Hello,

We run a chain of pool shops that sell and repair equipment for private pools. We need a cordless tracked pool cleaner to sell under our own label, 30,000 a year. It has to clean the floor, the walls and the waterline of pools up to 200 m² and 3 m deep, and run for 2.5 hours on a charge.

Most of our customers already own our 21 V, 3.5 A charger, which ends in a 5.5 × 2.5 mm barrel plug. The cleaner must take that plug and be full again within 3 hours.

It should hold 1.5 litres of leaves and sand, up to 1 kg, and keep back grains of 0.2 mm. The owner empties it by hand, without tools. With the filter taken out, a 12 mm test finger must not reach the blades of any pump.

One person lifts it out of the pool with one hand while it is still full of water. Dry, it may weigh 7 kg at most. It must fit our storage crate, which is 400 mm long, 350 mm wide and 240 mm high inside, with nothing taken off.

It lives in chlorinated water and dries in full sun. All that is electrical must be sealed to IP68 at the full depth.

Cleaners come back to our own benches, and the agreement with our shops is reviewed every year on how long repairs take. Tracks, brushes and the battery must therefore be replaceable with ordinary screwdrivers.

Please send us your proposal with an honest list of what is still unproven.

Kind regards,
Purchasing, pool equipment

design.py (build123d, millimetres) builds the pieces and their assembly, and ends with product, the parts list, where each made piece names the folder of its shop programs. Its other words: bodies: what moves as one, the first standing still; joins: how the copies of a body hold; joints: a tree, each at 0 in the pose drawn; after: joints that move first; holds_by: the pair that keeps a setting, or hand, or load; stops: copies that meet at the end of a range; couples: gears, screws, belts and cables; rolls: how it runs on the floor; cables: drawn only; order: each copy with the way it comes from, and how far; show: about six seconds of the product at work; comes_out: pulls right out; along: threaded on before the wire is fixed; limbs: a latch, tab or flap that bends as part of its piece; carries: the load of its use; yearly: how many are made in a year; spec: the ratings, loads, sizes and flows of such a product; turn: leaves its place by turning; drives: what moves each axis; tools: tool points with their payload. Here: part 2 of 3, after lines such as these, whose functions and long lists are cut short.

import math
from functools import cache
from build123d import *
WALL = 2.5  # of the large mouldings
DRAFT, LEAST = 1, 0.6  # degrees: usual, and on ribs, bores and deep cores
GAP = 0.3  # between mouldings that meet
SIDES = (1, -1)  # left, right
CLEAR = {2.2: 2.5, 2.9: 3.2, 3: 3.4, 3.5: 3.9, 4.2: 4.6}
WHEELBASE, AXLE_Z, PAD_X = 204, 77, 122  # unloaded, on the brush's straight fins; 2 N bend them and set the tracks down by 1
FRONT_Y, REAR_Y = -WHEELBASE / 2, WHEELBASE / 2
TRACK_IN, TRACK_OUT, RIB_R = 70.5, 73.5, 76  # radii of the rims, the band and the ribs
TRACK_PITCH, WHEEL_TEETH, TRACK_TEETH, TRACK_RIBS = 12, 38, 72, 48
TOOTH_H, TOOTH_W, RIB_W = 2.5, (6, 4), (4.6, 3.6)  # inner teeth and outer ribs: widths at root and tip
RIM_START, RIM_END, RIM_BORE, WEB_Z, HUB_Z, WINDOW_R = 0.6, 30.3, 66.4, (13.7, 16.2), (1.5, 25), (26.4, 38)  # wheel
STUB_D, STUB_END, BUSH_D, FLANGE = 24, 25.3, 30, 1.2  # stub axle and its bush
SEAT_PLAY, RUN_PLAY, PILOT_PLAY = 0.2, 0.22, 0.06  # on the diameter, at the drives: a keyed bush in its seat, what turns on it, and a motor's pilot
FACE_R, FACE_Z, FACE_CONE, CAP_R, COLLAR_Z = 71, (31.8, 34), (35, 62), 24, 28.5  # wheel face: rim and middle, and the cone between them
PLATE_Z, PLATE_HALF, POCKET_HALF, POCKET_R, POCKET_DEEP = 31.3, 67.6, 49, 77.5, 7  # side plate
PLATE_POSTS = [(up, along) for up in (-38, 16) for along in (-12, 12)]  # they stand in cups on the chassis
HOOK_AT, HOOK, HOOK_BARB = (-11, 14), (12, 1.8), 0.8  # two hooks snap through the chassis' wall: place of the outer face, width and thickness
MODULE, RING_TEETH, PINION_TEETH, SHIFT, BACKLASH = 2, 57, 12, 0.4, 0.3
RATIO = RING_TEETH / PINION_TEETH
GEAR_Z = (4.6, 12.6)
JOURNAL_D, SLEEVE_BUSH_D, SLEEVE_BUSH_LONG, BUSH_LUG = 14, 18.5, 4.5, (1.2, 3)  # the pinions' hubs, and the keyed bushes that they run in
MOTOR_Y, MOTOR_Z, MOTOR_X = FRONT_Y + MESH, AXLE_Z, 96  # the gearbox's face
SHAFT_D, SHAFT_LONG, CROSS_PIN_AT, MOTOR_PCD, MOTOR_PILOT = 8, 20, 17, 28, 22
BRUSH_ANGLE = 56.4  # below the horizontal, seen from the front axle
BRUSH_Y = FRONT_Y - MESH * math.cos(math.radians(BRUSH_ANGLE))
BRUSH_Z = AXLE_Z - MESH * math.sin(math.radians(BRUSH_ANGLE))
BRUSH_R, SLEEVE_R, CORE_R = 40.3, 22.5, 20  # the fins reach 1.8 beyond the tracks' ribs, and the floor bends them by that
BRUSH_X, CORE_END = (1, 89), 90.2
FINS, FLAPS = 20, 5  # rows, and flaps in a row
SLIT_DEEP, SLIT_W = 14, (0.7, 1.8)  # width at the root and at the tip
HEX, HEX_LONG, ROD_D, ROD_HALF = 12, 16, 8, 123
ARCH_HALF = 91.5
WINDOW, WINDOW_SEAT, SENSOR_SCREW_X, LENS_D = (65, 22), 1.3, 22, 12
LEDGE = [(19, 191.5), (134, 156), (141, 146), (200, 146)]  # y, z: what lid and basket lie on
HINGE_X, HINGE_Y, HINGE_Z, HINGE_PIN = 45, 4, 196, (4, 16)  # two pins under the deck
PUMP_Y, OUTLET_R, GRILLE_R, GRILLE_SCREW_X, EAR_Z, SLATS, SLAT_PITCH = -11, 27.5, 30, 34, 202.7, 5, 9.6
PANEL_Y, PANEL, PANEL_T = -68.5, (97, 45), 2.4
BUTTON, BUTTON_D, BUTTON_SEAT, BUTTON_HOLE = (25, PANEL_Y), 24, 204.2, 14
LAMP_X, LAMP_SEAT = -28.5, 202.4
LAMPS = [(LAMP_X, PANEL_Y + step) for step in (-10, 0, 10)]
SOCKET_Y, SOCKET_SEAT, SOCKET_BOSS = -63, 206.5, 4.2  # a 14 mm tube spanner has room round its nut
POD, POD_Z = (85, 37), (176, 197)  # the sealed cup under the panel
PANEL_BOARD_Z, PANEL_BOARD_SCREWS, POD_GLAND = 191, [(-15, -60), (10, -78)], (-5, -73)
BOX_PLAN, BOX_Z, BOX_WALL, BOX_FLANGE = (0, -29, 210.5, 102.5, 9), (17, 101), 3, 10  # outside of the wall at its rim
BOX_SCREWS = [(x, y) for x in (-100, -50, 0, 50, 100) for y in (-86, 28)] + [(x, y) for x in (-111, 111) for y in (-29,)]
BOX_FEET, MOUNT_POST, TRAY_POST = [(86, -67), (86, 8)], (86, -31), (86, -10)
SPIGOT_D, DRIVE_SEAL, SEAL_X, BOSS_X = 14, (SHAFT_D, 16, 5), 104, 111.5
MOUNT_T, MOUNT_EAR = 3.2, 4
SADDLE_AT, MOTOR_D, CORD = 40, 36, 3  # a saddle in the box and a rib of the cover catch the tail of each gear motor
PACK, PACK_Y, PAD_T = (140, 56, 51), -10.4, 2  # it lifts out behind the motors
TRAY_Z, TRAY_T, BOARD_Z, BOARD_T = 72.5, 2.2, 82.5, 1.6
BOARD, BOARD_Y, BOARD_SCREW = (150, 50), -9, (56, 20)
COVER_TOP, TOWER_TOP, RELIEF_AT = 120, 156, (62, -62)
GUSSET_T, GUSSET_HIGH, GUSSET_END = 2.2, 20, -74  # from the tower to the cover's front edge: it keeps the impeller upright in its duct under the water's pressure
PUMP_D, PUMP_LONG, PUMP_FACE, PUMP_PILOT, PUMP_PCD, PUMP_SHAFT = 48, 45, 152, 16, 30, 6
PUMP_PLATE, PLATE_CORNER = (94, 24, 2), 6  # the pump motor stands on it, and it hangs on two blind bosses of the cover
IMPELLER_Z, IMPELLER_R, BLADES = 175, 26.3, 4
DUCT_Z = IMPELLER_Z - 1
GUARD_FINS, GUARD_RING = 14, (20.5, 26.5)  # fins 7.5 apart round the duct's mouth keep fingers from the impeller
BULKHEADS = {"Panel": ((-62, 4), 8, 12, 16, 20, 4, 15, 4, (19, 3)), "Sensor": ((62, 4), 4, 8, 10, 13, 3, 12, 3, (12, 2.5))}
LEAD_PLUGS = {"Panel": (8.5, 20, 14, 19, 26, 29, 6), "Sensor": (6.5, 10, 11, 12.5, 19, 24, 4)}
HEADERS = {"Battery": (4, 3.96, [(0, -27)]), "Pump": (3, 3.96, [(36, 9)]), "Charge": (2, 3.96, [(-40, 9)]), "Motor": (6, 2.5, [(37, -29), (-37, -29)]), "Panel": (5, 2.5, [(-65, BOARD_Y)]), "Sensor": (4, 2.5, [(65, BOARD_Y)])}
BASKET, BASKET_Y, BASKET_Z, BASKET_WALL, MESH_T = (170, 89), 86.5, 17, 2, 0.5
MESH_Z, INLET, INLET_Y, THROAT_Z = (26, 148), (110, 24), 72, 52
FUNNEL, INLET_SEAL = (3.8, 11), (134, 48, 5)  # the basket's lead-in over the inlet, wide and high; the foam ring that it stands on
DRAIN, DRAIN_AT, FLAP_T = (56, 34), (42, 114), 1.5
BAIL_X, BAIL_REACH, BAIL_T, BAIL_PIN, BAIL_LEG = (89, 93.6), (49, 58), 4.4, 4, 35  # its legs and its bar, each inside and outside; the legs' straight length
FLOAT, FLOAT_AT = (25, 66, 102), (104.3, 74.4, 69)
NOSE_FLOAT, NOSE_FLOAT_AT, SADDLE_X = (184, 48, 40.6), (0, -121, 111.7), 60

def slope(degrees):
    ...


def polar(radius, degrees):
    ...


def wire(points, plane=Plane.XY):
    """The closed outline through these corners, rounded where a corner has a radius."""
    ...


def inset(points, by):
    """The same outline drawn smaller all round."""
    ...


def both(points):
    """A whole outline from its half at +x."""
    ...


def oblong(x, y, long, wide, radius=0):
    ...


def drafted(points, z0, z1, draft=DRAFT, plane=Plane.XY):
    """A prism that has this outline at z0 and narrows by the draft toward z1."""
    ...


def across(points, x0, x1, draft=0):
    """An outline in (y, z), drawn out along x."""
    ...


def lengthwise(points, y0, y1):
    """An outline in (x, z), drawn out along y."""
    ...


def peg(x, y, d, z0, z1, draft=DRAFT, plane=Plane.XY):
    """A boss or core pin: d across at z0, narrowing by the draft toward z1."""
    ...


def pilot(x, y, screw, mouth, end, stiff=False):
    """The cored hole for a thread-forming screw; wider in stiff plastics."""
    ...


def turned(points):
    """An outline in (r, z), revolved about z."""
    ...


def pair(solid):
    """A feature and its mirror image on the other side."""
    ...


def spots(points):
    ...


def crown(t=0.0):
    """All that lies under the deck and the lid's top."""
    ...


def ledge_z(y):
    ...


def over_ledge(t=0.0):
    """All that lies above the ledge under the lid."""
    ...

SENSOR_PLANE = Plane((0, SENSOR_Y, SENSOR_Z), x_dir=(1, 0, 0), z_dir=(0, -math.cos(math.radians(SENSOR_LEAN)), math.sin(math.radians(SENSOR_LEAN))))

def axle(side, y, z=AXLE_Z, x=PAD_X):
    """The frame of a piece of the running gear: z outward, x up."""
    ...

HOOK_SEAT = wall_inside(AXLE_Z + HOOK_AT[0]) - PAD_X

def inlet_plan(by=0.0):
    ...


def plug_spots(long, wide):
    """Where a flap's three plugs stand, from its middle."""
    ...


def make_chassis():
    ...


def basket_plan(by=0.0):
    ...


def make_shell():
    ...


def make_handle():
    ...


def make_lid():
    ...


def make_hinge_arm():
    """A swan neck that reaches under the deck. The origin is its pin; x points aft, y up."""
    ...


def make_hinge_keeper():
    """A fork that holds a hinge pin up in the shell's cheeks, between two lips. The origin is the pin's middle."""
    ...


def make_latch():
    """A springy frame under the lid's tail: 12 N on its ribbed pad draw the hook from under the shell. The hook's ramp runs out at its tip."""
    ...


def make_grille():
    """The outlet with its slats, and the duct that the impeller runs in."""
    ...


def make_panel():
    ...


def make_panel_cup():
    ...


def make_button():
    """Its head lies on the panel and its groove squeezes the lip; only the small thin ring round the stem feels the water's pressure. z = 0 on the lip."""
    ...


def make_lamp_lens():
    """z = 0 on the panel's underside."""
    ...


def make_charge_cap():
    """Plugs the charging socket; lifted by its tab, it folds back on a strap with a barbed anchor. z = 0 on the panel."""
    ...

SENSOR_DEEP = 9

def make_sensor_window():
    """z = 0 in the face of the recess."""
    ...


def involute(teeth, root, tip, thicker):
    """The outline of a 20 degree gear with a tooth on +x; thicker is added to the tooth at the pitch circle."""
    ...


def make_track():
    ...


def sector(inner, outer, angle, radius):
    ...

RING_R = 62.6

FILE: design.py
@cache
def make_idler():
    """Rim with grooves for the track's teeth, closed at the inner end; web with six windows, and hub."""
    (inner, outer), (start, end), lean = WEB_Z, HUB_Z, slope(LEAST)
    bore = lambda z: (BUSH_D + RUN_PLAY) / 2 - z * lean
    with BuildPart() as wheel:
        with BuildSketch(Plane.XZ):
            add(Face(wire([(bore(start) + 0.5, start), (17.4, start), (17.6, inner, 0.8), (RIM_BORE, inner, 0.6), (RIM_BORE + 0.15, RIM_START), (TRACK_IN + 0.12, RIM_START), (TRACK_IN - 0.18, RIM_END),
                           (RIM_BORE + 0.15, RIM_END), (RIM_BORE, outer, 0.6), (17.6, outer, 0.8), (17.4, end), (bore(end), end), (bore(start + 0.5), start + 0.5)])))
        revolve(axis=Axis.Z)
        floor = TRACK_IN - TOOTH_H - 0.1
        with PolarLocations(0, WHEEL_TEETH):
            add(drafted([(floor, -2.15), (TRACK_IN + 1, -3.45), (TRACK_IN + 1, 3.45), (floor, 2.15)], 2.2, RIM_END, -0.5), mode=Mode.SUBTRACT)
        with PolarLocations(0, 6):
            add(drafted(sector(*WINDOW_R, 40, 2), inner - 1, outer + 1, -DRAFT), mode=Mode.SUBTRACT)
        with PolarLocations(0, 6, 30):
            add(drafted(oblong(41.7, 0, 50.5, 1.9), outer - 0.5, end))
    return wheel.part


@cache
def make_drive_wheel():
    with BuildPart() as wheel:
        add(peg(0, 0, 2 * RING_R, WEB_Z[0] - 8, WEB_Z[0], -DRAFT))
        with BuildSketch(Plane.XY.offset(WEB_Z[0])):
            add(involute(RING_TEETH, MODULE * (RING_TEETH / 2 - 1 + SHIFT), MODULE * RING_TEETH / 2 + 3.1, BACKLASH / 2))
        extrude(amount=-9, mode=Mode.SUBTRACT)
        add(make_idler())
    return wheel.part


@cache
def make_wheel_bush():
    lean = slope(LEAST)
    with BuildPart() as bush:
        with BuildSketch(Plane.XZ):
            Polygon((STUB_D / 2 + 0.6, 0), (18.5, 0), (18.5, FLANGE), (BUSH_D / 2 - FLANGE * lean, FLANGE), (BUSH_D / 2 - STUB_END * lean, STUB_END - 0.5), (BUSH_D / 2 - 0.8, STUB_END),
                    ((STUB_D + SEAT_PLAY) / 2 - STUB_END * lean, STUB_END), ((STUB_D + SEAT_PLAY) / 2, 0.5), align=None)
        revolve(axis=Axis.Z)
        add([drafted(oblong(0, y, 4.2, 3), STUB_END, STUB_END - 4.6) for y in (-11.2, 11.2)])  # lugs
    return bush.part


DISC_T = 2.5


@cache
def make_wheel_disc():
    with BuildPart() as disc:
        with BuildSketch(Plane.XZ):
            Polygon((CLEAR[4.2] / 2, 0), (7.6, 0), (7.7, -2), (9, -2), (9.4, -1.5), (9.45, 0), (19, 0), (18.9, DISC_T), (CLEAR[4.2] / 2, DISC_T), align=None)
        revolve(axis=Axis.Z)
        add([drafted(oblong(x, 0, 2.8, 4.1), 0, -2) for x in (-10.1, 10.1)])  # lugs: the wheel can't turn the disc and undo its screw
    return disc.part


NOTCH_R, NOTCH_W = 27, 10
HOOK_Z = WEB_Z[0] - 0.1


def face_notches():
    notch = drafted(oblong(NOTCH_R - 3.3, 0, 6, NOTCH_W - 0.6), HOOK_Z, FACE_Z[1] + 1, -DRAFT)
    return [Rot(0, 0, angle) * notch for angle in (0, 120, 240)]


@cache
def make_wheel_face():
    """Three legs hook behind the wheel's web; the notches over them let the mould form their barbs."""
    (rim, middle), (flat, cone), bore = FACE_Z, FACE_CONE, CAP_R + GAP
    with BuildPart() as face:
        with BuildSketch(Plane.XZ):
            add(Face(wire([(bore, COLLAR_Z), (bore + 1.6, COLLAR_Z), (bore + 1.7, middle - 1.9), (flat, middle - 1.9), (cone, RIM_END - 0.3), (RIM_BORE - 1.8, RIM_END - 0.3), (RIM_BORE - 1.7, 26), (RIM_BORE - 0.6, 26),
                           (RIM_BORE - 0.15, 26.6), (RIM_BORE - 0.05, RIM_END), (FACE_R, RIM_END), (FACE_R - 0.05, rim, 0.6), (cone + 0.8, rim), (cone, rim + 0.5), (flat, middle), (bore + 0.1, middle)])))
        revolve(axis=Axis.Z)
        leg = [(WINDOW_R[0] - 0.6, middle - 1), (WINDOW_R[0] - 0.6, HOOK_Z - 0.6), (NOTCH_R + 0.3, HOOK_Z - 3.4), (NOTCH_R + 1.5, HOOK_Z - 3.4), (NOTCH_R + 1.9, middle - 1)]
        with PolarLocations(0, 3):
            add(lengthwise(leg, -6, 6) & drafted(oblong(NOTCH_R, 0, 12, NOTCH_W - 1), middle, 0, LEAST))
        add(face_notches(), mode=Mode.SUBTRACT)
    return face.part


@cache
def make_hub_cap():
    top, seat, barb = FACE_Z[1], HUB_Z[1], COLLAR_Z - 0.1
    with BuildPart() as cap:
        with BuildSketch(Plane.XZ):
            with BuildLine():
                Polyline((CAP_R - 0.15, top - 0.2), (CAP_R, barb), (CAP_R - 0.1, seat), (CAP_R - 1.3, seat), (CAP_R - 1.5, top - 1.8))
                TangentArc((0, top - 0.8), (CAP_R - 1.5, top - 1.8), tangent=(1, 0))
                Line((0, top - 0.8), (0, top + 0.9))
                TangentArc((0, top + 0.9), (CAP_R - 0.15, top - 0.2), tangent=(1, 0))
            make_face()
        revolve(axis=Axis.Z)
        with PolarLocations(0, 3, 52):  # barbs
            add(Solid.revolve(Face(wire([(CAP_R - 0.5, barb), (CAP_R + 0.75, barb), (CAP_R + 0.7, barb - 0.6), (CAP_R - 0.5, seat + 0.2)], Plane.XZ)), 16, Axis.Z))
    return cap.part


def waist(half, radius, corner, z):
    """The outline between two circles about the axles, cut off above and below."""
    reach = WHEELBASE / 2 - math.sqrt(radius ** 2 - half ** 2)
    edges = [edge for side in SIDES for edge in (Edge.make_three_point_arc((-half, side * reach), (0, side * (WHEELBASE / 2 - radius)), (half, side * reach)), Edge.make_line((side * half, -reach), (side * half, reach)))]
    face = Face(Wire(edges))
    return face.fillet_2d(corner, face.vertices()).outer_wire().moved(Pos(0, 0, z))


def plate_pocket(t=0.0):
    return Solid.make_loft([waist(POCKET_HALF + 0.5 + t, POCKET_R - 0.5 - t, 5.5 + t, PLATE_Z + 1 - t / 2), waist(POCKET_HALF - 4 + t, POCKET_R + 4.5 - t, 3 + t, PLATE_Z - POCKET_DEEP - t)], ruled=True)


@cache
def make_side_plate():
    t, floor = 2.2, PLATE_Z - POCKET_DEEP
    with BuildPart() as plate:
        add(Solid.make_loft([waist(PLATE_HALF, FACE_R + 1, 0.8, PLATE_Z - t), waist(PLATE_HALF - 0.1, FACE_R + 1.1, 0.75, PLATE_Z)], ruled=True))
        add(plate_pocket(t))
        add(plate_pocket(), mode=Mode.SUBTRACT)
        # rails that carry the track between the wheels, hollow posts that take their load, and two hooks
        add([drafted(oblong(side * (PLATE_HALF - 1.15), 0, 2, 132), PLATE_Z - t + 0.5, 3, 0.5) for side in SIDES])
        add([drafted(oblong(side * (PLATE_HALF - 7), y, 11, 1.6), PLATE_Z - t + 0.5, 8, 0.5) for side in SIDES for y in (-34, 0, 34)])
        add([peg(x, y, 7, -0.5, floor - 1, -0.5) for x, y in PLATE_POSTS])
        add([peg(x, y, 4.4, -0.5, floor - t, 0.5) for x, y in PLATE_POSTS], mode=Mode.SUBTRACT)
        (up, y), (wide, thick), catch = HOOK_AT, HOOK, HOOK_SEAT - 0.1
        hook = across([(y, floor - 1), (y, catch), (y + HOOK_BARB, catch), (y + HOOK_BARB, catch - 0.5), (y - 0.4, catch - 3.5), (y - thick + 0.3, catch - 3.5), (y - thick, floor - 1)], up - wide / 2, up + wide / 2)
        add([hook, hook.mirror(Plane.XZ)])
    return plate.part


def journal_r(z, draft=LEAST):
    return JOURNAL_D / 2 - (GEAR_Z[0] - z) * slope(draft)


def pinion(hub_end, draft):
    """Teeth and journal."""
    pitch, tip = MODULE * PINION_TEETH / 2, journal_r(hub_end, draft)
    with BuildPart() as gear:
        with BuildSketch(Plane.XY.offset(GEAR_Z[0])):
            add(involute(PINION_TEETH, pitch - MODULE * (1.25 - SHIFT), pitch + MODULE * (1 + SHIFT), -BACKLASH / 2))
        extrude(amount=GEAR_Z[1] - GEAR_Z[0])
        add(turned([(0, hub_end), (tip - 0.6, hub_end), (tip, hub_end + 0.6), (JOURNAL_D / 2, GEAR_Z[0]), (0, GEAR_Z[0])]))
    return gear.part


SHAFT_END = MOTOR_X + SHAFT_LONG - PAD_X
DRIVE_BUSH_Z = (SEAL_X + DRIVE_SEAL[2] + 0.2 - PAD_X, GEAR_Z[0] - GAP)


@cache
def make_drive_pinion():
    """Runs in the drive bush right up to its teeth. It slides on the motor's shaft until its slot takes the cross pin; the wheel's web keeps it there."""
    start, bore = DRIVE_BUSH_Z[0] + 0.6, SHAFT_D / 2 + 0.08
    with BuildPart() as gear:
        add(pinion(start, LEAST))
        add(turned([(0, start), (bore + 0.4, start), (bore, start + 0.5), (bore, SHAFT_END), (0, SHAFT_END)]), mode=Mode.SUBTRACT)
        add(drafted(oblong(0, 0, 16, 2.6), MOTOR_X + CROSS_PIN_AT + 1.5 - PAD_X, start - 1, -LEAST), mode=Mode.SUBTRACT)
        add([peg(0, 0, 15.6, GEAR_Z[1], GEAR_Z[0] + 2.6, 2), peg(0, 0, 9, GEAR_Z[0] + 3, SHAFT_END + 2.5)], mode=Mode.SUBTRACT)
    return gear.part


def drive_bush_r(z):
    return (SLEEVE_BUSH_D - SEAT_PLAY) / 2 - abs(z) * slope(LEAST)


@cache
def make_drive_bush():
    """Goes through the chassis into the box's boss, and so sets the two in line; it carries the drive pinion over 16. z = 0 under the flange."""
    (start, end), r, bore = DRIVE_BUSH_Z, drive_bush_r, lambda z: journal_r(z) + RUN_PLAY / 2
    with BuildPart() as bush:
        with BuildSketch(Plane.XZ):
            Polygon((bore(start), start), (r(start) - 0.5, start), (r(start + 0.5), start + 0.5), (r(0), 0), (11, 0), (11, FLANGE), (r(FLANGE), FLANGE), (r(end), end),
                    (bore(end) + 0.5, end), (bore(end - 0.5), end - 0.5), align=None)
        revolve(axis=Axis.Z)
        add(drafted(oblong(r(0), 0, 2 * BUSH_LUG[0], BUSH_LUG[1]), 0, -2.5))
    return bush.part


def hexagon(flats):
    return [polar(flats / math.sqrt(3), 60 * k) for k in range(6)]


@cache
def make_brush_pinion():
    """Its journal runs in two bushes; its hexagon drives the brush core, and its bore carries the rod."""
    start = CORE_END - PAD_X
    with BuildPart() as gear:
        add([pinion(start, 0), peg(0, 0, 19.6, GEAR_Z[0], FLANGE + GAP)])
        add(peg(0, 0, 15.6, GEAR_Z[1], 4, 2), mode=Mode.SUBTRACT)
        add(drafted(hexagon(HEX), start, start - HEX_LONG, LEAST))
        add(peg(0, 0, ROD_D + 0.2, ROD_HALF + 0.5 - PAD_X, start - HEX_LONG - 1, -0.5), mode=Mode.SUBTRACT)
        add(peg(0, 0, 5, 0, 5, 0), mode=Mode.SUBTRACT)
    return gear.part


@cache
def make_pinion_bush():
    """Its lug keys it in the chassis, and the pinion's collar or the brush core keeps it in. z = 0 under the flange."""
    bore, r, taper = JOURNAL_D / 2 + 0.15, (SLEEVE_BUSH_D - 0.25) / 2, SLEEVE_BUSH_LONG * slope(LEAST + 0.1)
    with BuildPart() as bush:
        with BuildSketch(Plane.XZ):
            Polygon((bore, -SLEEVE_BUSH_LONG), (r - 0.5, -SLEEVE_BUSH_LONG), (r - taper, 0.5 - SLEEVE_BUSH_LONG), (r, 0), (11, 0), (11, FLANGE), (bore + 0.5, FLANGE), (bore + taper, FLANGE - 0.5), align=None)
        revolve(axis=Axis.Z)
        add(drafted(oblong(r, 0, 2 * BUSH_LUG[0], BUSH_LUG[1]), 0, -2.5))
    return bush.part


def core_r(z):
    return CORE_R - (CORE_END - z) * slope(LEAST)


def core_key(by=0.0):
    """One of four ribs that key the sleeve, between its fins."""
    return drafted(inset(oblong(CORE_R - 0.6, 0, 4, 3.6), -by), CORE_END, BRUSH_X[0], LEAST) & turned([(core_r(0) - 1, 0), (30, 0), (30, 95), (core_r(95) - 1, 95)])


@cache
def make_brush_core():
    """z from the robot's middle outward."""
    start, end = BRUSH_X[0], CORE_END
    with BuildPart() as core:
        with BuildSketch(Plane.XZ):
            Polygon((ROD_D / 2 + 0.1, start), (6.4, start), (9, end - 2.2), (core_r(end) - 3.2, end - 2.2), (core_r(start) - 1.3, start), (core_r(start), start), (CORE_R, end), (5.6, end),
                    (5.4, end - HEX_LONG - 1), (ROD_D / 2 + 0.18, start + 6), align=None)
        revolve(axis=Axis.Z)
        add(drafted(hexagon(HEX - 0.08), end, end - HEX_LONG - 1, LEAST), mode=Mode.SUBTRACT)
        with PolarLocations(0, 4, 180 / FINS):
            add(core_key())
    return core.part


@cache
def make_brush_sleeve():
    start, end = BRUSH_X
    step = (end - start) / FLAPS
    with BuildPart() as sleeve:
        with BuildSketch(Plane.XY.offset(start)):
            Circle(SLEEVE_R)
            with PolarLocations(0, FINS):
                Polygon((SLEEVE_R - 0.5, -0.8), (BRUSH_R, -0.5), (BRUSH_R, 0.5), (SLEEVE_R - 0.5, 0.8), align=None)
        extrude(amount=end - start)
        with BuildSketch(Plane.XZ):  # slits part each fin into flaps; the innermost flap is eased
            with Locations([(BRUSH_R, start + k * step) for k in range(1, FLAPS)]):
                Polygon((-SLIT_DEEP, -SLIT_W[0] / 2), (0.1, -SLIT_W[1] / 2), (0.1, SLIT_W[1] / 2), (-SLIT_DEEP, SLIT_W[0] / 2), align=None)
            Polygon((SLEEVE_R + 1, start), (BRUSH_R + 1, start), (BRUSH_R + 1, start + 2), align=None)
            Polygon((0, 0), (core_r(0) - 0.4, 0), (core_r(end + 1) - 0.4, end + 1), (0, end + 1), align=None)  # stretched 2% on the core
        revolve(axis=Axis.Z, mode=Mode.SUBTRACT)
        with PolarLocations(0, 4, 180 / FINS):
            add(core_key(0.05), mode=Mode.SUBTRACT)
    return sleeve.part


ROD_CHAMFER = 0.8


@cache
def make_brush_rod():
    """Carries the inner ends of both brush halves."""
    with BuildPart() as rod:
        Cylinder(ROD_D / 2, 2 * ROD_HALF)
        chamfer(rod.edges().filter_by(GeomType.CIRCLE), ROD_CHAMFER)
    return rod.part



def box_plan(by=0.0):
    return inset(oblong(*BOX_PLAN), -by)


GROOVE_AT, GROOVE_W, GROOVE_DEEP, RIM_T = 0.3, 3.8, 2.3, 4.2  # for a 3 mm cord, squeezed 23%
BOX_FLOOR = BOX_Z[0] + BOX_WALL


def box_body(t=0.0):
    body = drafted(box_plan(-t), BOX_Z[1], BOX_Z[0] + t, LEAST)
    return body.fillet(4.5 - t, body.edges().group_by(Axis.Z)[0])


def seal_boss(side):
    return peg(0, 0, 23.5, -1, BOSS_X - SEAL_X, DRAFT, axle(side, MOTOR_Y, MOTOR_Z, SEAL_X))


def motor_room():
    """Where the cans of the gear motors lie."""
    return peg(MOTOR_Y, MOTOR_Z, MOTOR_D + 0.1, -MOTOR_X, MOTOR_X, 0, Plane.YZ)


EAR_SEAT = MOUNT_EAR / 2 - 0.07  # where the drafted ear of a motor mount bears
TALL_POSTS = [(x, y, top) for at, top in ((MOUNT_POST, MOTOR_Z - EAR_SEAT), (TRAY_POST, TRAY_Z)) for x, y in spots([at])]


@cache
def make_box():
    (low, rim), (_, seal, wide), boss = BOX_Z, DRIVE_SEAL, BOSS_X - SEAL_X
    with BuildPart() as box:
        add([box_body(), drafted(box_plan(BOX_FLANGE), rim - RIM_T, rim)])
        add([peg(x, y, 7, rim - RIM_T + 0.5, rim - 13) for x, y in BOX_SCREWS])
        add([seal_boss(side) for side in SIDES])
        add([drafted(oblong(x, BOX_PLAN[1] + BOX_PLAN[3] / 2 + 2, 2.6, 9), rim - RIM_T + 0.5, low + 9, 0.5) for x in (-75, -25, 25, 75)])  # outside the rear wall, against the water's pressure
        add(box_body(BOX_WALL), mode=Mode.SUBTRACT)
        add(drafted(box_plan(GROOVE_AT + GROOVE_W / 2), rim - GROOVE_DEEP, rim, 0) - drafted(box_plan(GROOVE_AT - GROOVE_W / 2), rim - GROOVE_DEEP, rim, 0), mode=Mode.SUBTRACT)
        add([pilot(x, y, 3.5, rim, rim - 11.2, True) for x, y in BOX_SCREWS], mode=Mode.SUBTRACT)
        # feet and posts, all with blind holes; the tall ones are cored from below
        add([*(peg(x, y, 8.8, BOX_FLOOR - 1, 34, LEAST) for x, y in spots(BOX_FEET)), *(peg(x, y, 10, BOX_FLOOR - 1, top, LEAST) for x, y, top in TALL_POSTS)])
        add([pilot(x, y, 4.2, low, 31.5, True) for x, y in spots(BOX_FEET)], mode=Mode.SUBTRACT)
        add([hole for x, y, top in TALL_POSTS for hole in (pilot(x, y, 3.5, top, top - 12, True), peg(x, y, 5.6, low, top - 15, LEAST))], mode=Mode.SUBTRACT)
        # the battery's cradle, the saddles under the motors, and ribs under the floor
        front, room = PACK_Y - PACK[1] / 2 - 0.2, box_body(1.5)
        ribs = [drafted(oblong(side * x, front - 22, 2.4, 44), BOX_FLOOR - 1, top, 0.5) - motor_room() for x, top in ((13, 54), (SADDLE_AT, 67), (66, 54)) for side in SIDES]
        ribs += [drafted(oblong(side * (PACK[0] / 2 + 18.2), y, 36, 2.2), BOX_FLOOR - 1, 46, 0.5) for side in SIDES for y in (-21, -1)]
        ribs += [drafted(oblong(side * SADDLE_AT, front + PACK[1] + 2.4, 2.4, 4), BOX_FLOOR - 1, 46, 0.5) for side in SIDES]
        add([rib & room for rib in ribs])
        add([drafted(oblong(x, BOX_PLAN[1], 2.4, 88), low + 0.5, low - 3) for x in (-66, -33, 0, 33, 66)])
        bush = drive_bush_r(BOSS_X - PAD_X) + SEAT_PLAY / 2
        bores = turned([(0, -4), (SPIGOT_D / 2, -4), (SPIGOT_D / 2, 0), (seal / 2, 0), (seal / 2, wide - 0.4), (seal / 2 + 0.3, wide), (bush, wide), (bush, boss - 0.5), (bush + 0.5, boss), (0, boss)])
        add([axle(side, MOTOR_Y, MOTOR_Z, SEAL_X) * bores for side in SIDES], mode=Mode.SUBTRACT)
    return box.part


def cover_body(t=0.0):
    tray = drafted(box_plan(-t - 0.5), BOX_Z[1] - t, COVER_TOP - t, 3)
    tower = peg(0, PUMP_Y, PUMP_D + 1.8 + 2 * (BOX_WALL - t), COVER_TOP - 6, TOWER_TOP - t, LEAST)
    return tray.fillet(4.5 - t, tray.edges().group_by(Axis.Z)[-1]) + tower.fillet(3.5 - t, tower.edges().group_by(Axis.Z)[-1])


PUMP_BACK, PUMP_SEAL_T = PUMP_FACE - PUMP_LONG, 4.5
PUMP_HOLES, PUMP_BOSSES = spots([(PUMP_PCD / 2, 0)]), spots([(SADDLE_AT, 0)])  # from the pump's axis


@cache
def make_box_cover():
    """No screw goes through it into the dry room."""
    rim, seals, pilot_r, (inner, outer) = BOX_Z[1], TOWER_TOP + 2 * PUMP_SEAL_T, (PUMP_PILOT + PILOT_PLAY) / 2, GUARD_RING
    with BuildPart() as cover:
        add([cover_body(), drafted(box_plan(BOX_FLANGE), rim, rim + 3.5), peg(0, PUMP_Y, 18.5, TOWER_TOP - 1, seals)])
        with Locations((0, PUMP_Y)), PolarLocations(0, GUARD_FINS):
            add(drafted(oblong((inner + outer) / 2, 0, outer - inner, 2, 0.8), TOWER_TOP - 2.5, DUCT_Z - 1, 0.5))
        root, foot, peak = PUMP_Y - PUMP_D / 2 - 2, COVER_TOP - 1, COVER_TOP + GUSSET_HIGH
        add(drafted(oblong(0, (root + GUSSET_END) / 2, GUSSET_T, root - GUSSET_END), foot, peak, LEAST)
            & across([(root, foot), (root, peak), (GUSSET_END, COVER_TOP + 2), (GUSSET_END, foot)], -GUSSET_T, GUSSET_T))
        add(cover_body(BOX_WALL), mode=Mode.SUBTRACT)
        ribs = [drafted(oblong(side * x, BOX_PLAN[1], 2.2, 110), COVER_TOP - 1, PUMP_BACK + 1) for x in (SADDLE_AT, 82) for side in SIDES] + [drafted(oblong(0, -64, 2.2, 50), COVER_TOP - 1, PUMP_BACK + 1)]
        add([rib & cover_body(1.5) for rib in ribs])
        add([drafted(oblong(side * SADDLE_AT, MOTOR_Y, 2.4, 18), COVER_TOP - 1, MOTOR_Z + MOTOR_D / 2 + 0.2) for side in SIDES])
        with Locations((0, PUMP_Y)):  # blind bosses for the motor's plate, the seat of its pilot, and in line with that the bore for two 6 x 12 x 4.5 lip seals
            add([*(peg(x, y, 7.6, COVER_TOP - 1, PUMP_BACK) for x, y in PUMP_BOSSES), peg(0, 0, PUMP_PILOT + 4, TOWER_TOP - 2, PUMP_FACE + 0.4)])
            add([pilot(x, y, 3.5, PUMP_BACK, COVER_TOP - BOX_WALL, True) for x, y in PUMP_BOSSES], mode=Mode.SUBTRACT)
            add(turned([(0, PUMP_FACE), (pilot_r + 0.7, PUMP_FACE), (pilot_r, PUMP_FACE + 0.7), (pilot_r, PUMP_FACE + 2.4), (3.6, PUMP_FACE + 2.4), (3.6, TOWER_TOP), (6, TOWER_TOP),
                        (6, seals - 0.5), (6.4, seals), (0, seals)]), mode=Mode.SUBTRACT)
        add([peg(x, y, CLEAR[3.5], rim - 1, rim + 4, 0) for x, y in BOX_SCREWS], mode=Mode.SUBTRACT)
        necks = [(at, neck) for at, _, _, neck, *_ in BULKHEADS.values()] + [(RELIEF_AT, 12)]  # M16 and M10 of the sockets, M12 of the relief valve
        add([peg(*at, neck + 0.2, COVER_TOP - 4, COVER_TOP + 1, 0) for at, neck in necks], mode=Mode.SUBTRACT)
    return cover.part


@cache
def make_pump_plate():
    """z = 0 on its underside."""
    long, wide, thick = PUMP_PLATE
    with BuildPart() as plate:
        with BuildSketch():
            RectangleRounded(long, wide, PLATE_CORNER)
            for holes, screw in ((PUMP_HOLES, 3), (PUMP_BOSSES, 3.5)):
                with Locations(holes):
                    Circle(CLEAR[screw] / 2, mode=Mode.SUBTRACT)
        extrude(amount=thick)
    return plate.part


@cache
def make_box_gasket():
    """z = 0 in the middle of the cord."""
    with BuildPart() as gasket:
        path = wire(box_plan(GROOVE_AT))
        with BuildSketch(Plane(path @ 0, z_dir=path % 0)):
            Circle(CORD / 2)
        sweep(path=path)
    return gasket.part


MOTOR_HOLES = [polar(MOTOR_PCD / 2, 45 + 90 * k) for k in range(4)]
MOUNT_HOLE = (MOUNT_POST[1] - MOTOR_Y, MOUNT_POST[0] - MOTOR_X)  # y, z


@cache
def make_motor_mount():
    """Takes the gearbox's pilot, and its own spigot sits in the box's wall behind the seal; one screw through the ear takes the torque. z = 0 on the gearbox's face, y points aft."""
    (y, z), r, hub, end = MOUNT_HOLE, (SPIGOT_D - PILOT_PLAY) / 2, 5.2, SEAL_X - MOTOR_X - 0.1
    recess = (MOTOR_PILOT + PILOT_PLAY) / 2
    with BuildPart() as mount:
        add([peg(0, 0, MOTOR_D + 1, 0, MOUNT_T), drafted(both([(15, 8), (5, y + 7, 3)]), 0, MOUNT_T), drafted(oblong(0, y + 0.5, MOUNT_EAR, 13), 0, z - 5.5, 0.5)])
        add(turned([(0, 1), (13.5, 1), (13.4, hub), (r, hub), (r, end - 0.4), (r - 0.4, end), (0, end)]))
        add(turned([(0, 0), (recess + 0.3, 0), (recess, 0.3), (recess, 2.6), (4.5, 2.6), (4.6, end), (0, end)]), mode=Mode.SUBTRACT)
        add([hole for u, v in MOTOR_HOLES for hole in (peg(u, v, CLEAR[3], 0, MOUNT_T, 0), peg(u, v, 6, MOUNT_T, hub + 1, -2))], mode=Mode.SUBTRACT)
        add(peg(y, z, CLEAR[3.5], -MOUNT_EAR, MOUNT_EAR, 0, Plane.YZ), mode=Mode.SUBTRACT)
    return mount.part


BOARD_SCREWS = [(a * BOARD_SCREW[0], BOARD_Y + b * BOARD_SCREW[1]) for a in SIDES for b in SIDES]


@cache
def make_tray():
    """Holds the battery down and carries the main board; two screws beside the board free both."""
    x, y = TRAY_POST
    with BuildPart() as tray:
        add(drafted(both([(70, y - 26, 4), (78, y - 9, 4), (x + 7, y - 8, 3), (x + 7, y + 8, 3), (78, y + 9, 4), (70, y + 26, 4)]), TRAY_Z, TRAY_Z + TRAY_T))
        add([peg(*at, 6, TRAY_Z + 1, BOARD_Z) for at in BOARD_SCREWS])
        add([drafted(oblong(0, y + side * 6, 2 * x + 8, 1.6), TRAY_Z + 1, TRAY_Z + 6) for side in SIDES])
        add([peg(*at, CLEAR[3.5], TRAY_Z - 1, TRAY_Z + 3, 0) for at in spots([TRAY_POST])], mode=Mode.SUBTRACT)
        add([pilot(*at, 2.9, BOARD_Z, TRAY_Z + 1.4) for at in BOARD_SCREWS], mode=Mode.SUBTRACT)
    return tray.part


PAD, PAD_R = (130, 44), 4


@cache
def make_battery_pad():
    with BuildPart() as pad:
        with BuildSketch():
            RectangleRounded(*PAD, PAD_R)
        extrude(amount=PAD_T)
    return pad.part


@cache
def make_main_board():
    with BuildPart() as board:
        with BuildSketch():
            RectangleRounded(*BOARD, 3)
            with GridLocations(2 * BOARD_SCREW[0], 2 * BOARD_SCREW[1], 2, 2):
                Circle(CLEAR[2.9] / 2, mode=Mode.SUBTRACT)
            with Locations([(x + pitch * (k - (ways - 1) / 2), y - BOARD_Y) for ways, pitch, places in HEADERS.values() if pitch > 3 for x, y in places for k in range(ways)]):
                Circle(1.7 / 2, mode=Mode.SUBTRACT)  # for the pins of the JST VH headers
        extrude(amount=BOARD_T)
    return board.part


PANEL_BOARD = both([(34, -14, 8), (34, 14, 8), (8, 14, 1), (8, SOCKET_Y - PANEL_Y - 7, 4)])  # from the panel's middle, with a notch for the socket


@cache
def make_panel_board():
    with BuildPart() as board:
        with BuildSketch():
            add(Face(wire(PANEL_BOARD)))
            with Locations([(x, y - PANEL_Y) for x, y in PANEL_BOARD_SCREWS]):
                Circle(CLEAR[2.2] / 2, mode=Mode.SUBTRACT)
        extrude(amount=BOARD_T)
    return board.part


IMPELLER_H, BLADE_Z, PUMP_FLAT = 16, (3, 12.5), 5.3
BLADE_SECTIONS = [(3.6, 3.2), (IMPELLER_R + 1, 16)]  # radius, half width
BLADE_FOIL = [(-1, 0.45), (-0.2, 1.1), (0.6, 1.1), (1, 0.5)]  # from the trailing to the leading edge: place, half thickness


def blade(outline):
    """One twisted blade along +x, of this section about its chord. Its low edge, at +y, leads: turning anticlockwise seen from above, it lifts 12 m3 an hour with 0.11 N m."""
    middle, fall = sum(BLADE_Z) / 2, (BLADE_Z[1] - BLADE_Z[0]) / 2
    return Solid.make_loft([wire([(u * half, middle - u * fall + v) for u, v in outline], Plane.YZ.offset(r)) for r, half in BLADE_SECTIONS], ruled=True)


@cache
def make_impeller():
    with BuildPart() as impeller:
        with PolarLocations(0, BLADES):
            add(blade([(u, -v) for u, v in BLADE_FOIL] + BLADE_FOIL[::-1]))
        add(peg(0, 0, 2 * IMPELLER_R, -1, IMPELLER_H, 0), mode=Mode.INTERSECT)
        add(turned([(0, 0), (6.2, 0), (6.4, 8), (6.1, IMPELLER_H, 1.5), (0, IMPELLER_H)]))
        seat = peg(0, 0, PUMP_SHAFT + 0.02, IMPELLER_H - 3, 2, -LEAST) - drafted(oblong(PUMP_FLAT + 0.01, 0, PUMP_SHAFT, 10), IMPELLER_H - 3, 1, LEAST)
        add([seat, peg(0, 0, PUMP_SHAFT + 1.4, 0, 3, 3)], mode=Mode.SUBTRACT)
        add(peg(0, 0, 3.2, 0, IMPELLER_H, 0), mode=Mode.SUBTRACT)
    return impeller.part


# ---------------------------------------------------------------- filter, flaps and floats

BASKET_TOP = 190  # the height at which the basket has the sizes of BASKET


def basket_half(axis, z, t=0.0):
    return BASKET[axis] / 2 - t - (BASKET_TOP - z) * slope(DRAFT)

def basket_body(t=0.0):
    """Over the mesh its wall flares a little more, to centre it in the shell."""
    rows = ((BASKET_Z + t, 0), (MESH_Z[1] + 4, 0), (BASKET_TOP, 0.2))
    body = Solid.make_loft([wire(basket_plan(flare - t - (BASKET_TOP - z) * slope(DRAFT)), Plane.XY.offset(z)) for z, flare in rows], ruled=True)
    return body.fillet(4 - t, body.edges().group_by(Axis.Z)[0])


def throat(t=0.0):
    """The sleeve in the basket's floor that fits over the chassis' inlet, with a funnel that finds it; t is added outside its bore."""
    (wide, high), low, top = FUNNEL, BASKET_Z - 1, THROAT_Z - BASKET_WALL + t
    rows = ((3.1 + wide, low + t), (3.1, low + high + t / 2), (2.85, top))
    return Solid.make_loft([wire(inlet_plan(by + t), Plane.XY.offset(z)) for by, z in rows], ruled=True)


LEDGE_FALL = math.degrees(math.atan2(LEDGE[0][1] - LEDGE[1][1], LEDGE[1][0] - LEDGE[0][0]))
# The bail's pivot, with y along the bail as it lies folded on the basket's flange
BAIL_AT = Pos(0, BASKET_Y, ledge_z(BASKET_Y) + (BASKET_WALL + BAIL_T / 2) / math.cos(math.radians(LEDGE_FALL))) * Rot(-LEDGE_FALL, 0, 0)


def bail_eye(start, end):
    return peg(BASKET_Y, BAIL_AT.position.Z, BAIL_PIN + 0.3, start, end, 0, Plane.YZ)


INLET_FLAP = (INLET[0] + 8, INLET[1] + 9)
FLAP_ROOT = -7  # where the suction bends the inlet flap up
MESH_WIDE, MESH_R = (134, 63), 3  # the long and the short panels, and their corners


def basket_wall(k):
    """The frame of wall k (rear, right, front, left): its origin on the inner face at the mesh's middle, y up, z inward."""
    z, out = sum(MESH_Z) / 2, Vector(polar(1, 90 + 90 * k))
    inward = -out * math.cos(math.radians(DRAFT)) + Vector(0, 0, math.sin(math.radians(DRAFT)))
    return Plane(Vector(0, BASKET_Y, z) + out * basket_half(1 - k % 2, z, BASKET_WALL), x_dir=Vector(0, 0, 1).cross(inward).normalized(), z_dir=inward)


@cache
def make_basket():
    high = MESH_Z[1] - MESH_Z[0]
    with BuildPart() as basket:
        add(basket_body())
        add(drafted(basket_plan(3.6), 150, 195, 0) & over_ledge())
        add(over_ledge(-BASKET_WALL), mode=Mode.SUBTRACT)
        # ears for the bail, by which the shut lid presses the basket on its seal
        add([drafted(oblong(side * (BASKET[0] / 2 + 2.2), BASKET_Y, 2.6, 40), 160, 195, 0.5) & over_ledge(-1) & crown(WALL + GAP) for side in SIDES])
        add(bail_eye(-BAIL_X[0], BAIL_X[0]), mode=Mode.SUBTRACT)
        add(basket_body(BASKET_WALL), mode=Mode.SUBTRACT)
        add(throat(BASKET_WALL))
        add([throat(), drafted(oblong(0, INLET_Y + 3.5, INLET[0], INLET[1] - 4, 3), THROAT_Z - 3, THROAT_Z + 1, -DRAFT)], mode=Mode.SUBTRACT)
        add([peg(x, INLET_Y + y, 3.2, THROAT_Z - 3, THROAT_Z + 1, 0) for x, y in plug_spots(*INLET_FLAP)], mode=Mode.SUBTRACT)
        for k, columns in enumerate((4, 2, 4, 2)):
            step = (MESH_WIDE[k % 2] - 4) / columns
            add([drafted(oblong(step * (c - (columns - 1) / 2), row * (high - 4) / 4, step - 4, (high - 4) / 2 - 4, 3), 0.2, -BASKET_WALL - 0.5, -5, basket_wall(k)) for c in range(columns) for row in SIDES], mode=Mode.SUBTRACT)
    return basket.part


COVER_T = 1.8


@cache
def make_basket_cover():
    """Shuts the dirty side: it lies on the basket's rim, and its skirt fills the mouth. It is lifted by the fin, which the shut lid keeps down."""
    with BuildPart() as cover:
        add(drafted(basket_plan(0.2), 155, 195) & over_ledge(-BASKET_WALL) - over_ledge(-BASKET_WALL - COVER_T))
        skirt = basket_body(BASKET_WALL + 0.2) - drafted(basket_plan(-BASKET_WALL - 2.2), 195, 145, -0.5)
        add(skirt & over_ledge(4) - over_ledge(-BASKET_WALL - 1))
        add(drafted(oblong(0, BASKET_Y - 14, 50, 1.8, 0.6), 170, 200, 0.5) & over_ledge(-BASKET_WALL - 1) & crown(WALL + GAP))
    return cover.part


@cache
def make_bail():
    """One pin goes into its eye; 6 N spring the legs apart by 3.3 for the other. The origin is the middle of its pivot."""
    (inside, outside), (near, far), r = BAIL_X, BAIL_REACH, BAIL_T / 2
    half = [(outside, 0), (outside, far, far - BAIL_LEG), (-outside, far, far - BAIL_LEG), (-outside, 0), (-inside, 0), (-inside, near, near - BAIL_LEG), (inside, near, near - BAIL_LEG), (inside, 0)]
    with BuildPart() as bail:
        add([drafted(half, 0, side * r) for side in SIDES])
        add(pair(peg(0, 0, BAIL_T, inside, outside, 0, Plane.YZ) + peg(0, 0, BAIL_PIN, inside, inside - 3.4, 0, Plane.YZ)))
    return bail.part


SEAL_R = 8


@cache
def make_inlet_seal():
    """Soft foam round the inlet; the basket's floor squeezes it by 30% with 7 N."""
    with BuildPart() as seal:
        with BuildSketch():
            RectangleRounded(*INLET_SEAL[:2], SEAL_R)
            add(Face(wire(inlet_plan(2.7))).moved(Pos(0, -INLET_Y)), mode=Mode.SUBTRACT)
        extrude(amount=INLET_SEAL[2])
    return seal.part


def mesh_panel(wide):
    """Woven polypropylene mesh of 180 micron, which welds to the basket."""
    with BuildPart() as mesh:
        with BuildSketch():
            RectangleRounded(wide, MESH_Z[1] - MESH_Z[0], MESH_R)
        extrude(amount=MESH_T)
    return mesh.part


@cache
def make_long_mesh():
    return mesh_panel(MESH_WIDE[0])


@cache
def make_short_mesh():
    return mesh_panel(MESH_WIDE[1])


def flap(long, wide, wall):
    """A rubber flap on z = 0, with three barbed plugs that are pulled through the wall under it."""
    with BuildPart() as valve:
        with BuildSketch():
            RectangleRounded(long, wide, 4)
        extrude(amount=FLAP_T)
        with Locations(plug_spots(long, wide)):
            add(turned([(0, 0), (1.6, 0), (1.6, -wall), (2.2, -wall), (2.2, -wall - 0.5), (1, -wall - 2.5), (0, -wall - 2.5)]))
    return valve.part


@cache
def make_inlet_flap():
    return flap(*INLET_FLAP, BASKET_WALL)


@cache
def make_drain_flap():
    return flap(*DRAIN, WALL)


@cache
def make_float():
    with BuildPart() as block:
        Box(*FLOAT)
    return block.part


@cache
def make_nose_float():
    with BuildPart() as block:
        Box(*NOSE_FLOAT)
    return block.part


# ---------------------------------------------------------------- bought parts

@cache
def make_screw(d, long, pointed=True):
    """Pan head with a cross recess: thread-forming, or metric to ISO 7045."""
    head, high = (0.95 * d, 0.83 * d) if pointed else (0.935 * d, 0.8 * d)
    tip = [(0.1 * d, -long), (d / 2, 0.8 * d - long)] if pointed else [(0.38 * d, -long), (d / 2, 0.12 * d - long)]
    with BuildPart() as screw:
        add(turned([(0, -long), *tip, (d / 2, 0), (head, 0), (head, high, 0.42 * d), (0, high)]))
        with PolarLocations(0, 2, 0, 180):
            add(Solid.make_loft([wire(oblong(0, 0, long, 0.22 * d), Plane.XY.offset(z)) for long, z in ((0.3 * d, 0.4 * d), (1.05 * d, high))]), mode=Mode.SUBTRACT)
    return screw.part


@cache
def make_washer(bore, outside, thick):
    with BuildPart() as washer:
        with BuildSketch():
            Circle(outside / 2)
            Circle(bore / 2, mode=Mode.SUBTRACT)
        extrude(amount=thick)
    return washer.part


@cache
def make_pin(d, long):
    with BuildPart() as pin:
        Cylinder(d / 2, long, align=(Align.CENTER, Align.CENTER, Align.MIN))
        chamfer(pin.edges().filter_by(GeomType.CIRCLE), d / 10)
    return pin.part


@cache
def make_lip_seal(shaft, outside, wide):
    """The dry side lies on z = 0; the lip, with its spring, faces the water."""
    r, h = shaft / 2, (outside - shaft) / 2
    tight = 1 + 0.125 / h  # its rubber jacket is 0.25 larger than the bore
    section = [(0.9, 0), (tight, 0.1), (tight, 0.9), (0.93, 1), (0.72, 1), (0.72, 0.3), (0.45, 0.3), (0.45, 0.9), (0.25, 0.95), (-0.02, 0.72), (0.2, 0.28), (0.22, 0)]
    with BuildPart() as seal:
        add(turned([(r + a * h, b * wide) for a, b in section]))
    return seal.part


GEARBOX_LONG, ENCODER_LONG, MOTOR_LONG = 33, 14, 88


@cache
def make_gear_motor():
    """Planetary gearbox, brushed motor and Hall cap; the face lies on z = 0."""
    r = MOTOR_D / 2
    with BuildPart() as motor:
        add(turned([(SHAFT_D / 2 + 0.1, -7), (SHAFT_D / 2 + 0.1, 2.5), (MOTOR_PILOT / 2, 2.5), (MOTOR_PILOT / 2, 0), (r, 0, 0.4), (r, -GEARBOX_LONG), (r - 0.4, -GEARBOX_LONG), (r - 0.4, 1 - GEARBOX_LONG - 2),
                    (r - 0.1, 1 - GEARBOX_LONG - 2), (r - 0.1, ENCODER_LONG - MOTOR_LONG, 1), (r - 2, ENCODER_LONG - MOTOR_LONG), (r - 2, -MOTOR_LONG, 1), (0, -MOTOR_LONG), (0, -7)]))
        add([peg(x, y, 3, -7, 1, 0) for x, y in MOTOR_HOLES], mode=Mode.SUBTRACT)
    return motor.part


@cache
def make_gear_motor_shaft():
    with BuildPart() as shaft:
        add(turned([(0, -6.9), (SHAFT_D / 2, -6.9), (SHAFT_D / 2, SHAFT_LONG - 0.7), (SHAFT_D / 2 - 0.5, SHAFT_LONG), (0, SHAFT_LONG)]))
        add(peg(0, CROSS_PIN_AT, 2.5, -5, 5, 0, Plane.YZ), mode=Mode.SUBTRACT)
    return shaft.part


PUMP_SHAFT_LONG = IMPELLER_Z + IMPELLER_H - 3 - PUMP_FACE


@cache
def make_pump_motor():
    """Brushless, with its shaft in two ball bearings and two M3 in its rear cap; the face lies on z = 0."""
    r = PUMP_D / 2
    with BuildPart() as motor:
        add(turned([(PUMP_SHAFT / 2 + 0.1, -10), (PUMP_SHAFT / 2 + 0.1, 2), (PUMP_PILOT / 2, 2), (PUMP_PILOT / 2, 0), (r, 0, 1), (r, -8), (r - 0.4, -8), (r - 0.4, 8 - PUMP_LONG), (r, 8 - PUMP_LONG), (r, -PUMP_LONG, 1.5), (0, -PUMP_LONG), (0, -10)]))
        add([peg(x, y, 3, 7 - PUMP_LONG, -PUMP_LONG, 0) for x, y in PUMP_HOLES], mode=Mode.SUBTRACT)
    return motor.part


@cache
def make_pump_shaft():
    with BuildPart() as shaft:
        add(turned([(0, -9.9), (PUMP_SHAFT / 2, -9.9), (PUMP_SHAFT / 2, PUMP_SHAFT_LONG - 0.4), (PUMP_SHAFT / 2 - 0.4, PUMP_SHAFT_LONG), (1.5, PUMP_SHAFT_LONG), (1.5, PUMP_SHAFT_LONG - 9), (0, PUMP_SHAFT_LONG - 9)]))
        add(drafted(oblong(PUMP_FLAT, 0, PUMP_SHAFT, 10), IMPELLER_Z - PUMP_FACE, PUMP_SHAFT_LONG, 0), mode=Mode.SUBTRACT)
    return shaft.part


@cache
def make_battery():
    """Sixteen places for 18650 cells, in two lengths of eight nested ones: fifteen cells and their protection board, in holders and shrink wrap."""
    with BuildPart() as pack:
        with BuildSketch(Plane.YZ):
            with Locations((0, PACK[2] / 2)):
                RectangleRounded(PACK[1], PACK[2], 9)
        extrude(amount=PACK[0] / 2, both=True)
    return pack.part


@cache
def make_sensor():
    """Potted pod; it bears on the back of the shell's wall, and its eye looks through the window."""
    back = -SENSOR_DEEP - 2.7
    with BuildPart() as pod:
        add(drafted(oblong(0, 0, 66, 22, 8), -WALL, back, 0))
        add(turned([(0, -0.3), (3, -0.8, 6), (3.6, -1.2), (4.2, -0.3), (LENS_D / 2, -0.3), (LENS_D / 2, -WALL), (0, -WALL)]))
        add([peg(0, 0, 20, back, back - 6, 0), peg(0, 0, 7, back - 6, back - 12, 6)])
        add([hole for side in SIDES for hole in (peg(side * SENSOR_SCREW_X, 0, 6.4, 0, -SENSOR_DEEP - 0.2, 0), peg(side * SENSOR_SCREW_X, 0, CLEAR[2.9], 0, back, 0))], mode=Mode.SUBTRACT)
    return pod.part


@cache
def make_gland():
    """M12 gland with its sealing ring and dome nut; z = 0 on the wall."""
    with BuildPart() as gland:
        add(turned([(0, -8), (5.3, -8), (6, -7.3), (6, 0), (7.5, 0), (7.5, 1), (6.2, 1), (6.2, 13), (7.2, 13), (7.2, 21, 3), (0, 21)]))
        add([drafted(hexagon(15), 1, 5, 0), drafted(hexagon(15), 6, 13.5, 0)])
        add(peg(0, 0, LEAD_PLUGS["Panel"][-1], -9, 22, 0), mode=Mode.SUBTRACT)
    return gland.part


@cache
def make_relief_valve():
    """M12 body with an O-ring under its hexagon, and a rubber umbrella under its cap; z = 0 on the wall."""
    with BuildPart() as valve:
        add(turned([(0, -10), (5.3, -10), (6, -9.3), (6, 0), (7.5, 0), (7.5, 7.5, 1.5), (0, 7.5)]))
        add(drafted(hexagon(17), 0, 4, 0))
        add(peg(0, 0, 6, -10, 2, 0), mode=Mode.SUBTRACT)
    return valve.part


@cache
def make_nut(flats, high, bore=12):
    with BuildPart() as nut:
        with BuildSketch():
            RegularPolygon(flats / 2, 6, major_radius=False)
            Circle(bore / 2, mode=Mode.SUBTRACT)
        extrude(amount=-high)
    return nut.part


def contacts(ways):
    """Where the contacts of a socket stand: four on a square, or seven round one."""
    return [polar(1.75, 45 + 90 * k) for k in range(4)] if ways == 4 else [*(polar(2.75, 116 + 51.3 * k) for k in range(7)), (0, 0)]


@cache
def make_bulkhead(name):
    """Its flange, with a rubber ring under it, seats on z = 0."""
    _, ways, mate, neck, flange, face, tail, cups, _ = BULKHEADS[name]
    floor, core = face - LEAD_PLUGS[name][0] - 0.5, 0.34 * mate
    with BuildPart() as socket:
        add(turned([(0, -tail), (neck / 2, -tail), (neck / 2, 0), (flange / 2, 0), (flange / 2, face, 0.4), (mate / 2, face), (mate / 2, floor), (core, floor), (core, face - 0.5), (0, face - 0.5)]))
        add([peg(x, y, 1.3, -tail, -tail - cups, 0) for x, y in contacts(ways)])
    return socket.part


@cache
def make_lead_plug(name):
    """The front of its ring lies on z = 0, and its cable leaves toward -y."""
    (reach, ring, ring_long, body, bend, arm, _), mate = LEAD_PLUGS[name], BULKHEADS[name][2]
    with BuildPart() as plug:
        add(turned([(0.36 * mate, 0), (mate / 2 - 0.4, 0), (mate / 2, 0.4), (mate / 2, reach), (ring / 2, reach), (ring / 2, ring_long), (body / 2, ring_long), (body / 2, bend + body / 2, body / 2 - 1),
                    (0, bend + body / 2), (0, reach + 0.5), (0.36 * mate, reach + 0.5)]))
        add(peg(0, bend, body - 1.6, 0, arm, 0, Plane.XZ))
    return plug.part


@cache
def make_charge_socket():
    """DC socket 5.5 x 2.5 with an M12 neck; its flange seats on z = 0."""
    with BuildPart() as socket:
        add(peg(0, 0, 12, -14, 0, 0) & drafted(oblong(0, 0, 13, 11), -14, 0, 0))
        add(peg(0, 0, 13.8, 0, 2, 0))
        add(peg(0, 0, 6.3, -8, 2, 0), mode=Mode.SUBTRACT)
        add([peg(0, 0, 2.45, -8, 1, 0), *(drafted(oblong(0, y, 2.2, 0.4), -14, -18.5, 0) for y in (-4, 0))])
    return socket.part


def plug_size(ways, pitch):
    """Length, width and height of a JST XH (2.5) or VH (3.96) header."""
    return ((ways - 1) * pitch + 4.9, 5.8, 7) if pitch < 3 else (ways * pitch + 1.8, 8.5, 9.4)


@cache
def make_header(ways, pitch):
    long, wide, high = plug_size(ways, pitch)
    with BuildPart() as header:
        add(drafted(oblong(0, 0, long, wide), 0, high, 0))
        add([drafted(oblong(0, 0, long - 1.6, wide - 1.6), 2, high, 0), drafted(oblong(0, -wide / 2, 2, 3), 3, high, 0)], mode=Mode.SUBTRACT)
    return header.part


@cache
def make_plug(ways, pitch):
    long, wide, high = plug_size(ways, pitch)
    with BuildPart() as plug:
        add([drafted(oblong(0, 0, long - 1.56, wide - 1.6), 2, high + 1.5, 0), drafted(oblong(0, 0, long, wide - 1.6), high + 1.5, high + 2.8, 0)])
        add(drafted(oblong(0, 1 - wide / 2, 1.8, 1.6), 3.2, high + 1.5, 0))  # its key
    return plug.part


# ---------------------------------------------------------------- assembly

def pinion_turn(side, direction, extra):
    """How far a pinion is turned to mesh with the ring; direction is where it stands, from the top of the wheel toward the nose."""
    return side * ((direction * (1 - RATIO)) % (360 / PINION_TEETH) + extra * 360 / PINION_TEETH)


def at_motor(side, x):
    return Location(axle(side, MOTOR_Y, MOTOR_Z, x)) * Rot(0, 0, pinion_turn(side, -90, 0))


def at_mount(side):
    return Location(axle(side, MOTOR_Y, MOTOR_Z, MOTOR_X)) * Rot(0, 0, 90 + 90 * side)


def at_brush(side, x):
    return Location(axle(side, BRUSH_Y, BRUSH_Z, x)) * Rot(0, 0, pinion_turn(side, 90 + BRUSH_ANGLE, 2))


def at_wheel(side, y, z=0.0):
    return Location(axle(side, y)) * Pos(0, 0, z)


def at_header(name):
    return [Pos(x, y, BOARD_Z + BOARD_T) for x, y in HEADERS[name][2]]


def at_bulkhead(name, z=0.0):
    return Pos(*BULKHEADS[name][0], COVER_TOP + z)


def at_lead_plug(name):
    return at_bulkhead(name, BULKHEADS[name][5] - LEAD_PLUGS[name][0])


def at_hinge(side):
    """On a hinge pin's middle; z runs along it."""
    return Location(Plane.YZ.offset(side * HINGE_X)) * Pos(HINGE_Y, HINGE_Z)


OVER = Rot(180, 0, 0)
WHEELS = [(side, y) for y in (FRONT_Y, REAR_Y) for side in SIDES]
ARCH_WALL = ARCH_HALF + 0.37
BUSH_SEATS = [(PAD_X, Location()), (ARCH_WALL, OVER)]

if __name__ == "__main__":
    assembly = Compound(children=[
        Location() * make_chassis(),  # Chassis-1
        Location() * make_shell(),  # Shell-1
        Location() * make_handle(),  # Handle-1
        Location() * make_lid(),  # Lid-1
        Location() * make_latch(),  # Latch-1
        *[at_hinge(side) * make_hinge_arm() for side in SIDES],  # Hinge arm
        *[at_hinge(side) * Pos(0, 0, -HINGE_PIN[1] / 2) * make_pin(*HINGE_PIN) for side in SIDES],  # Hinge pin
        *[Pos(side * HINGE_X, HINGE_Y, HINGE_Z) * make_hinge_keeper() for side in SIDES],  # Hinge keeper
        Location() * make_grille(),  # Outlet grille-1
        Location() * make_panel(),  # Control panel-1
        Location() * make_panel_cup(),  # Panel cup-1
        Pos(*BUTTON, BUTTON_SEAT) * make_button(),  # Button-1
        *[Pos(x, y, LAMP_SEAT) * make_lamp_lens() for x, y in LAMPS],  # Lamp lens
        Pos(0, SOCKET_Y, SOCKET_SEAT) * make_charge_cap(),  # Charge cap-1
        Pos(0, SOCKET_Y, SOCKET_SEAT) * make_charge_socket(),  # Charge socket-1
        Pos(0, SOCKET_Y, SOCKET_SEAT - SOCKET_BOSS) * make_nut(14, 4.3),  # Socket nut-1
        Pos(0, PANEL_Y, PANEL_BOARD_Z) * make_panel_board(),  # Panel board-1
        Location(SENSOR_PLANE) * make_sensor_window(),  # Sensor window-1
        Location(SENSOR_PLANE) * make_sensor(),  # Sensor-1
        *[at_wheel(side, 0) * make_track() for side in SIDES],  # Track
        *[at_wheel(side, 0) * make_side_plate() for side in SIDES],  # Side plate
        *[at_wheel(side, FRONT_Y) * make_drive_wheel() for side in SIDES],  # Drive wheel
        *[at_wheel(side, REAR_Y) * make_idler() for side in SIDES],  # Idler
        *[at_wheel(side, y) * make_wheel_bush() for side, y in WHEELS],  # Wheel bush
        *[at_wheel(side, y, STUB_END) * make_wheel_disc() for side, y in WHEELS],  # Wheel disc
        *[at_wheel(side, y) * make_wheel_face() for side, y in WHEELS],  # Wheel face
        *[at_wheel(side, y) * make_hub_cap() for side, y in WHEELS],  # Hub cap
        *[at_motor(side, PAD_X) * make_drive_pinion() for side in SIDES],  # Drive pinion
        *[at_brush(side, PAD_X) * make_brush_pinion() for side in SIDES],  # Brush pinion
        *[Location(axle(side, MOTOR_Y, MOTOR_Z)) * make_drive_bush() for side in SIDES],  # Drive bush
        *[Location(axle(side, BRUSH_Y, BRUSH_Z, x)) * turn * make_pinion_bush() for side in SIDES for x, turn in BUSH_SEATS],  # Pinion bush
        *[at_brush(side, 0) * make_brush_core() for side in SIDES],  # Brush core
        *[at_brush(side, 0) * make_brush_sleeve() for side in SIDES],  # Brush sleeve
        at_brush(1, 0) * make_brush_rod(),  # Brush rod-1
        at_brush(1, -0.8) * make_washer(8.4, 16, 1.6),  # Brush washer-1
        Location() * make_box(),  # Box-1
        Location() * make_box_cover(),  # Box cover-1
        Pos(0, 0, BOX_Z[1] - GROOVE_DEEP / 2) * make_box_gasket(),  # Box gasket-1
        Pos(0, PACK_Y, BOX_FLOOR) * make_battery_pad(),  # Battery pad-1
        Pos(0, PACK_Y, TRAY_Z - PACK[2]) * make_battery(),  # Battery-1
        Location() * make_tray(),  # Tray-1
        Pos(0, BOARD_Y, BOARD_Z) * make_main_board(),  # Main board-1
        *[place * make_header(*HEADERS["Battery"][:2]) for place in at_header("Battery")],  # Battery header
        *[place * make_header(*HEADERS["Pump"][:2]) for place in at_header("Pump")],  # Pump header
        *[place * make_header(*HEADERS["Charge"][:2]) for place in at_header("Charge")],  # Charge header
        *[place * make_header(*HEADERS["Motor"][:2]) for place in at_header("Motor")],  # Motor header
        *[place * make_header(*HEADERS["Panel"][:2]) for place in at_header("Panel")],  # Panel header
        *[place * make_header(*HEADERS["Sensor"][:2]) for place in at_header("Sensor")],  # Sensor header
        *[place * make_plug(*HEADERS["Battery"][:2]) for place in at_header("Battery")],  # Battery plug
        *[place * make_plug(*HEADERS["Pump"][:2]) for place in at_header("Pump")],  # Pump plug
        *[place * make_plug(*HEADERS["Charge"][:2]) for place in at_header("Charge")],  # Charge plug
        *[place * make_plug(*HEADERS["Motor"][:2]) for place in at_header("Motor")],  # Motor plug
        *[place * make_plug(*HEADERS["Panel"][:2]) for place in at_header("Panel")],  # Panel plug
        *[place * make_plug(*HEADERS["Sensor"][:2]) for place in at_header("Sensor")],  # Sensor plug
        *[at_mount(side) * make_motor_mount() for side in SIDES],  # Motor mount
        *[Location(axle(side, MOTOR_Y, MOTOR_Z, MOTOR_X)) * make_gear_motor() for side in SIDES],  # Gear motor
        *[at_motor(side, MOTOR_X) * make_gear_motor_shaft() for side in SIDES],  # Gear motor shaft
        *[at_motor(side, MOTOR_X + CROSS_PIN_AT) * Rot(0, 90, 0) * Pos(0, 0, -6) * make_pin(2.5, 12) for side in SIDES],  # Cross pin
        *[at_motor(side, SEAL_X) * make_lip_seal(*DRIVE_SEAL) for side in SIDES],  # Drive seal
        Pos(0, PUMP_Y, PUMP_FACE) * make_pump_motor(),  # Pump motor-1
        Pos(0, PUMP_Y, PUMP_FACE) * make_pump_shaft(),  # Pump shaft-1
        Pos(0, PUMP_Y, PUMP_BACK - PUMP_PLATE[2]) * make_pump_plate(),  # Pump plate-1
        *[Pos(0, PUMP_Y, TOWER_TOP + k * PUMP_SEAL_T) * make_lip_seal(PUMP_SHAFT, 12, PUMP_SEAL_T) for k in range(2)],  # Pump seal
        Pos(0, PUMP_Y, IMPELLER_Z) * make_impeller(),  # Impeller-1
        Pos(*POD_GLAND, POD_Z[0]) * OVER * make_gland(),  # Gland-1
        Pos(*POD_GLAND, POD_Z[0] + 2) * OVER * make_nut(18, 4.5),  # Gland nut-1
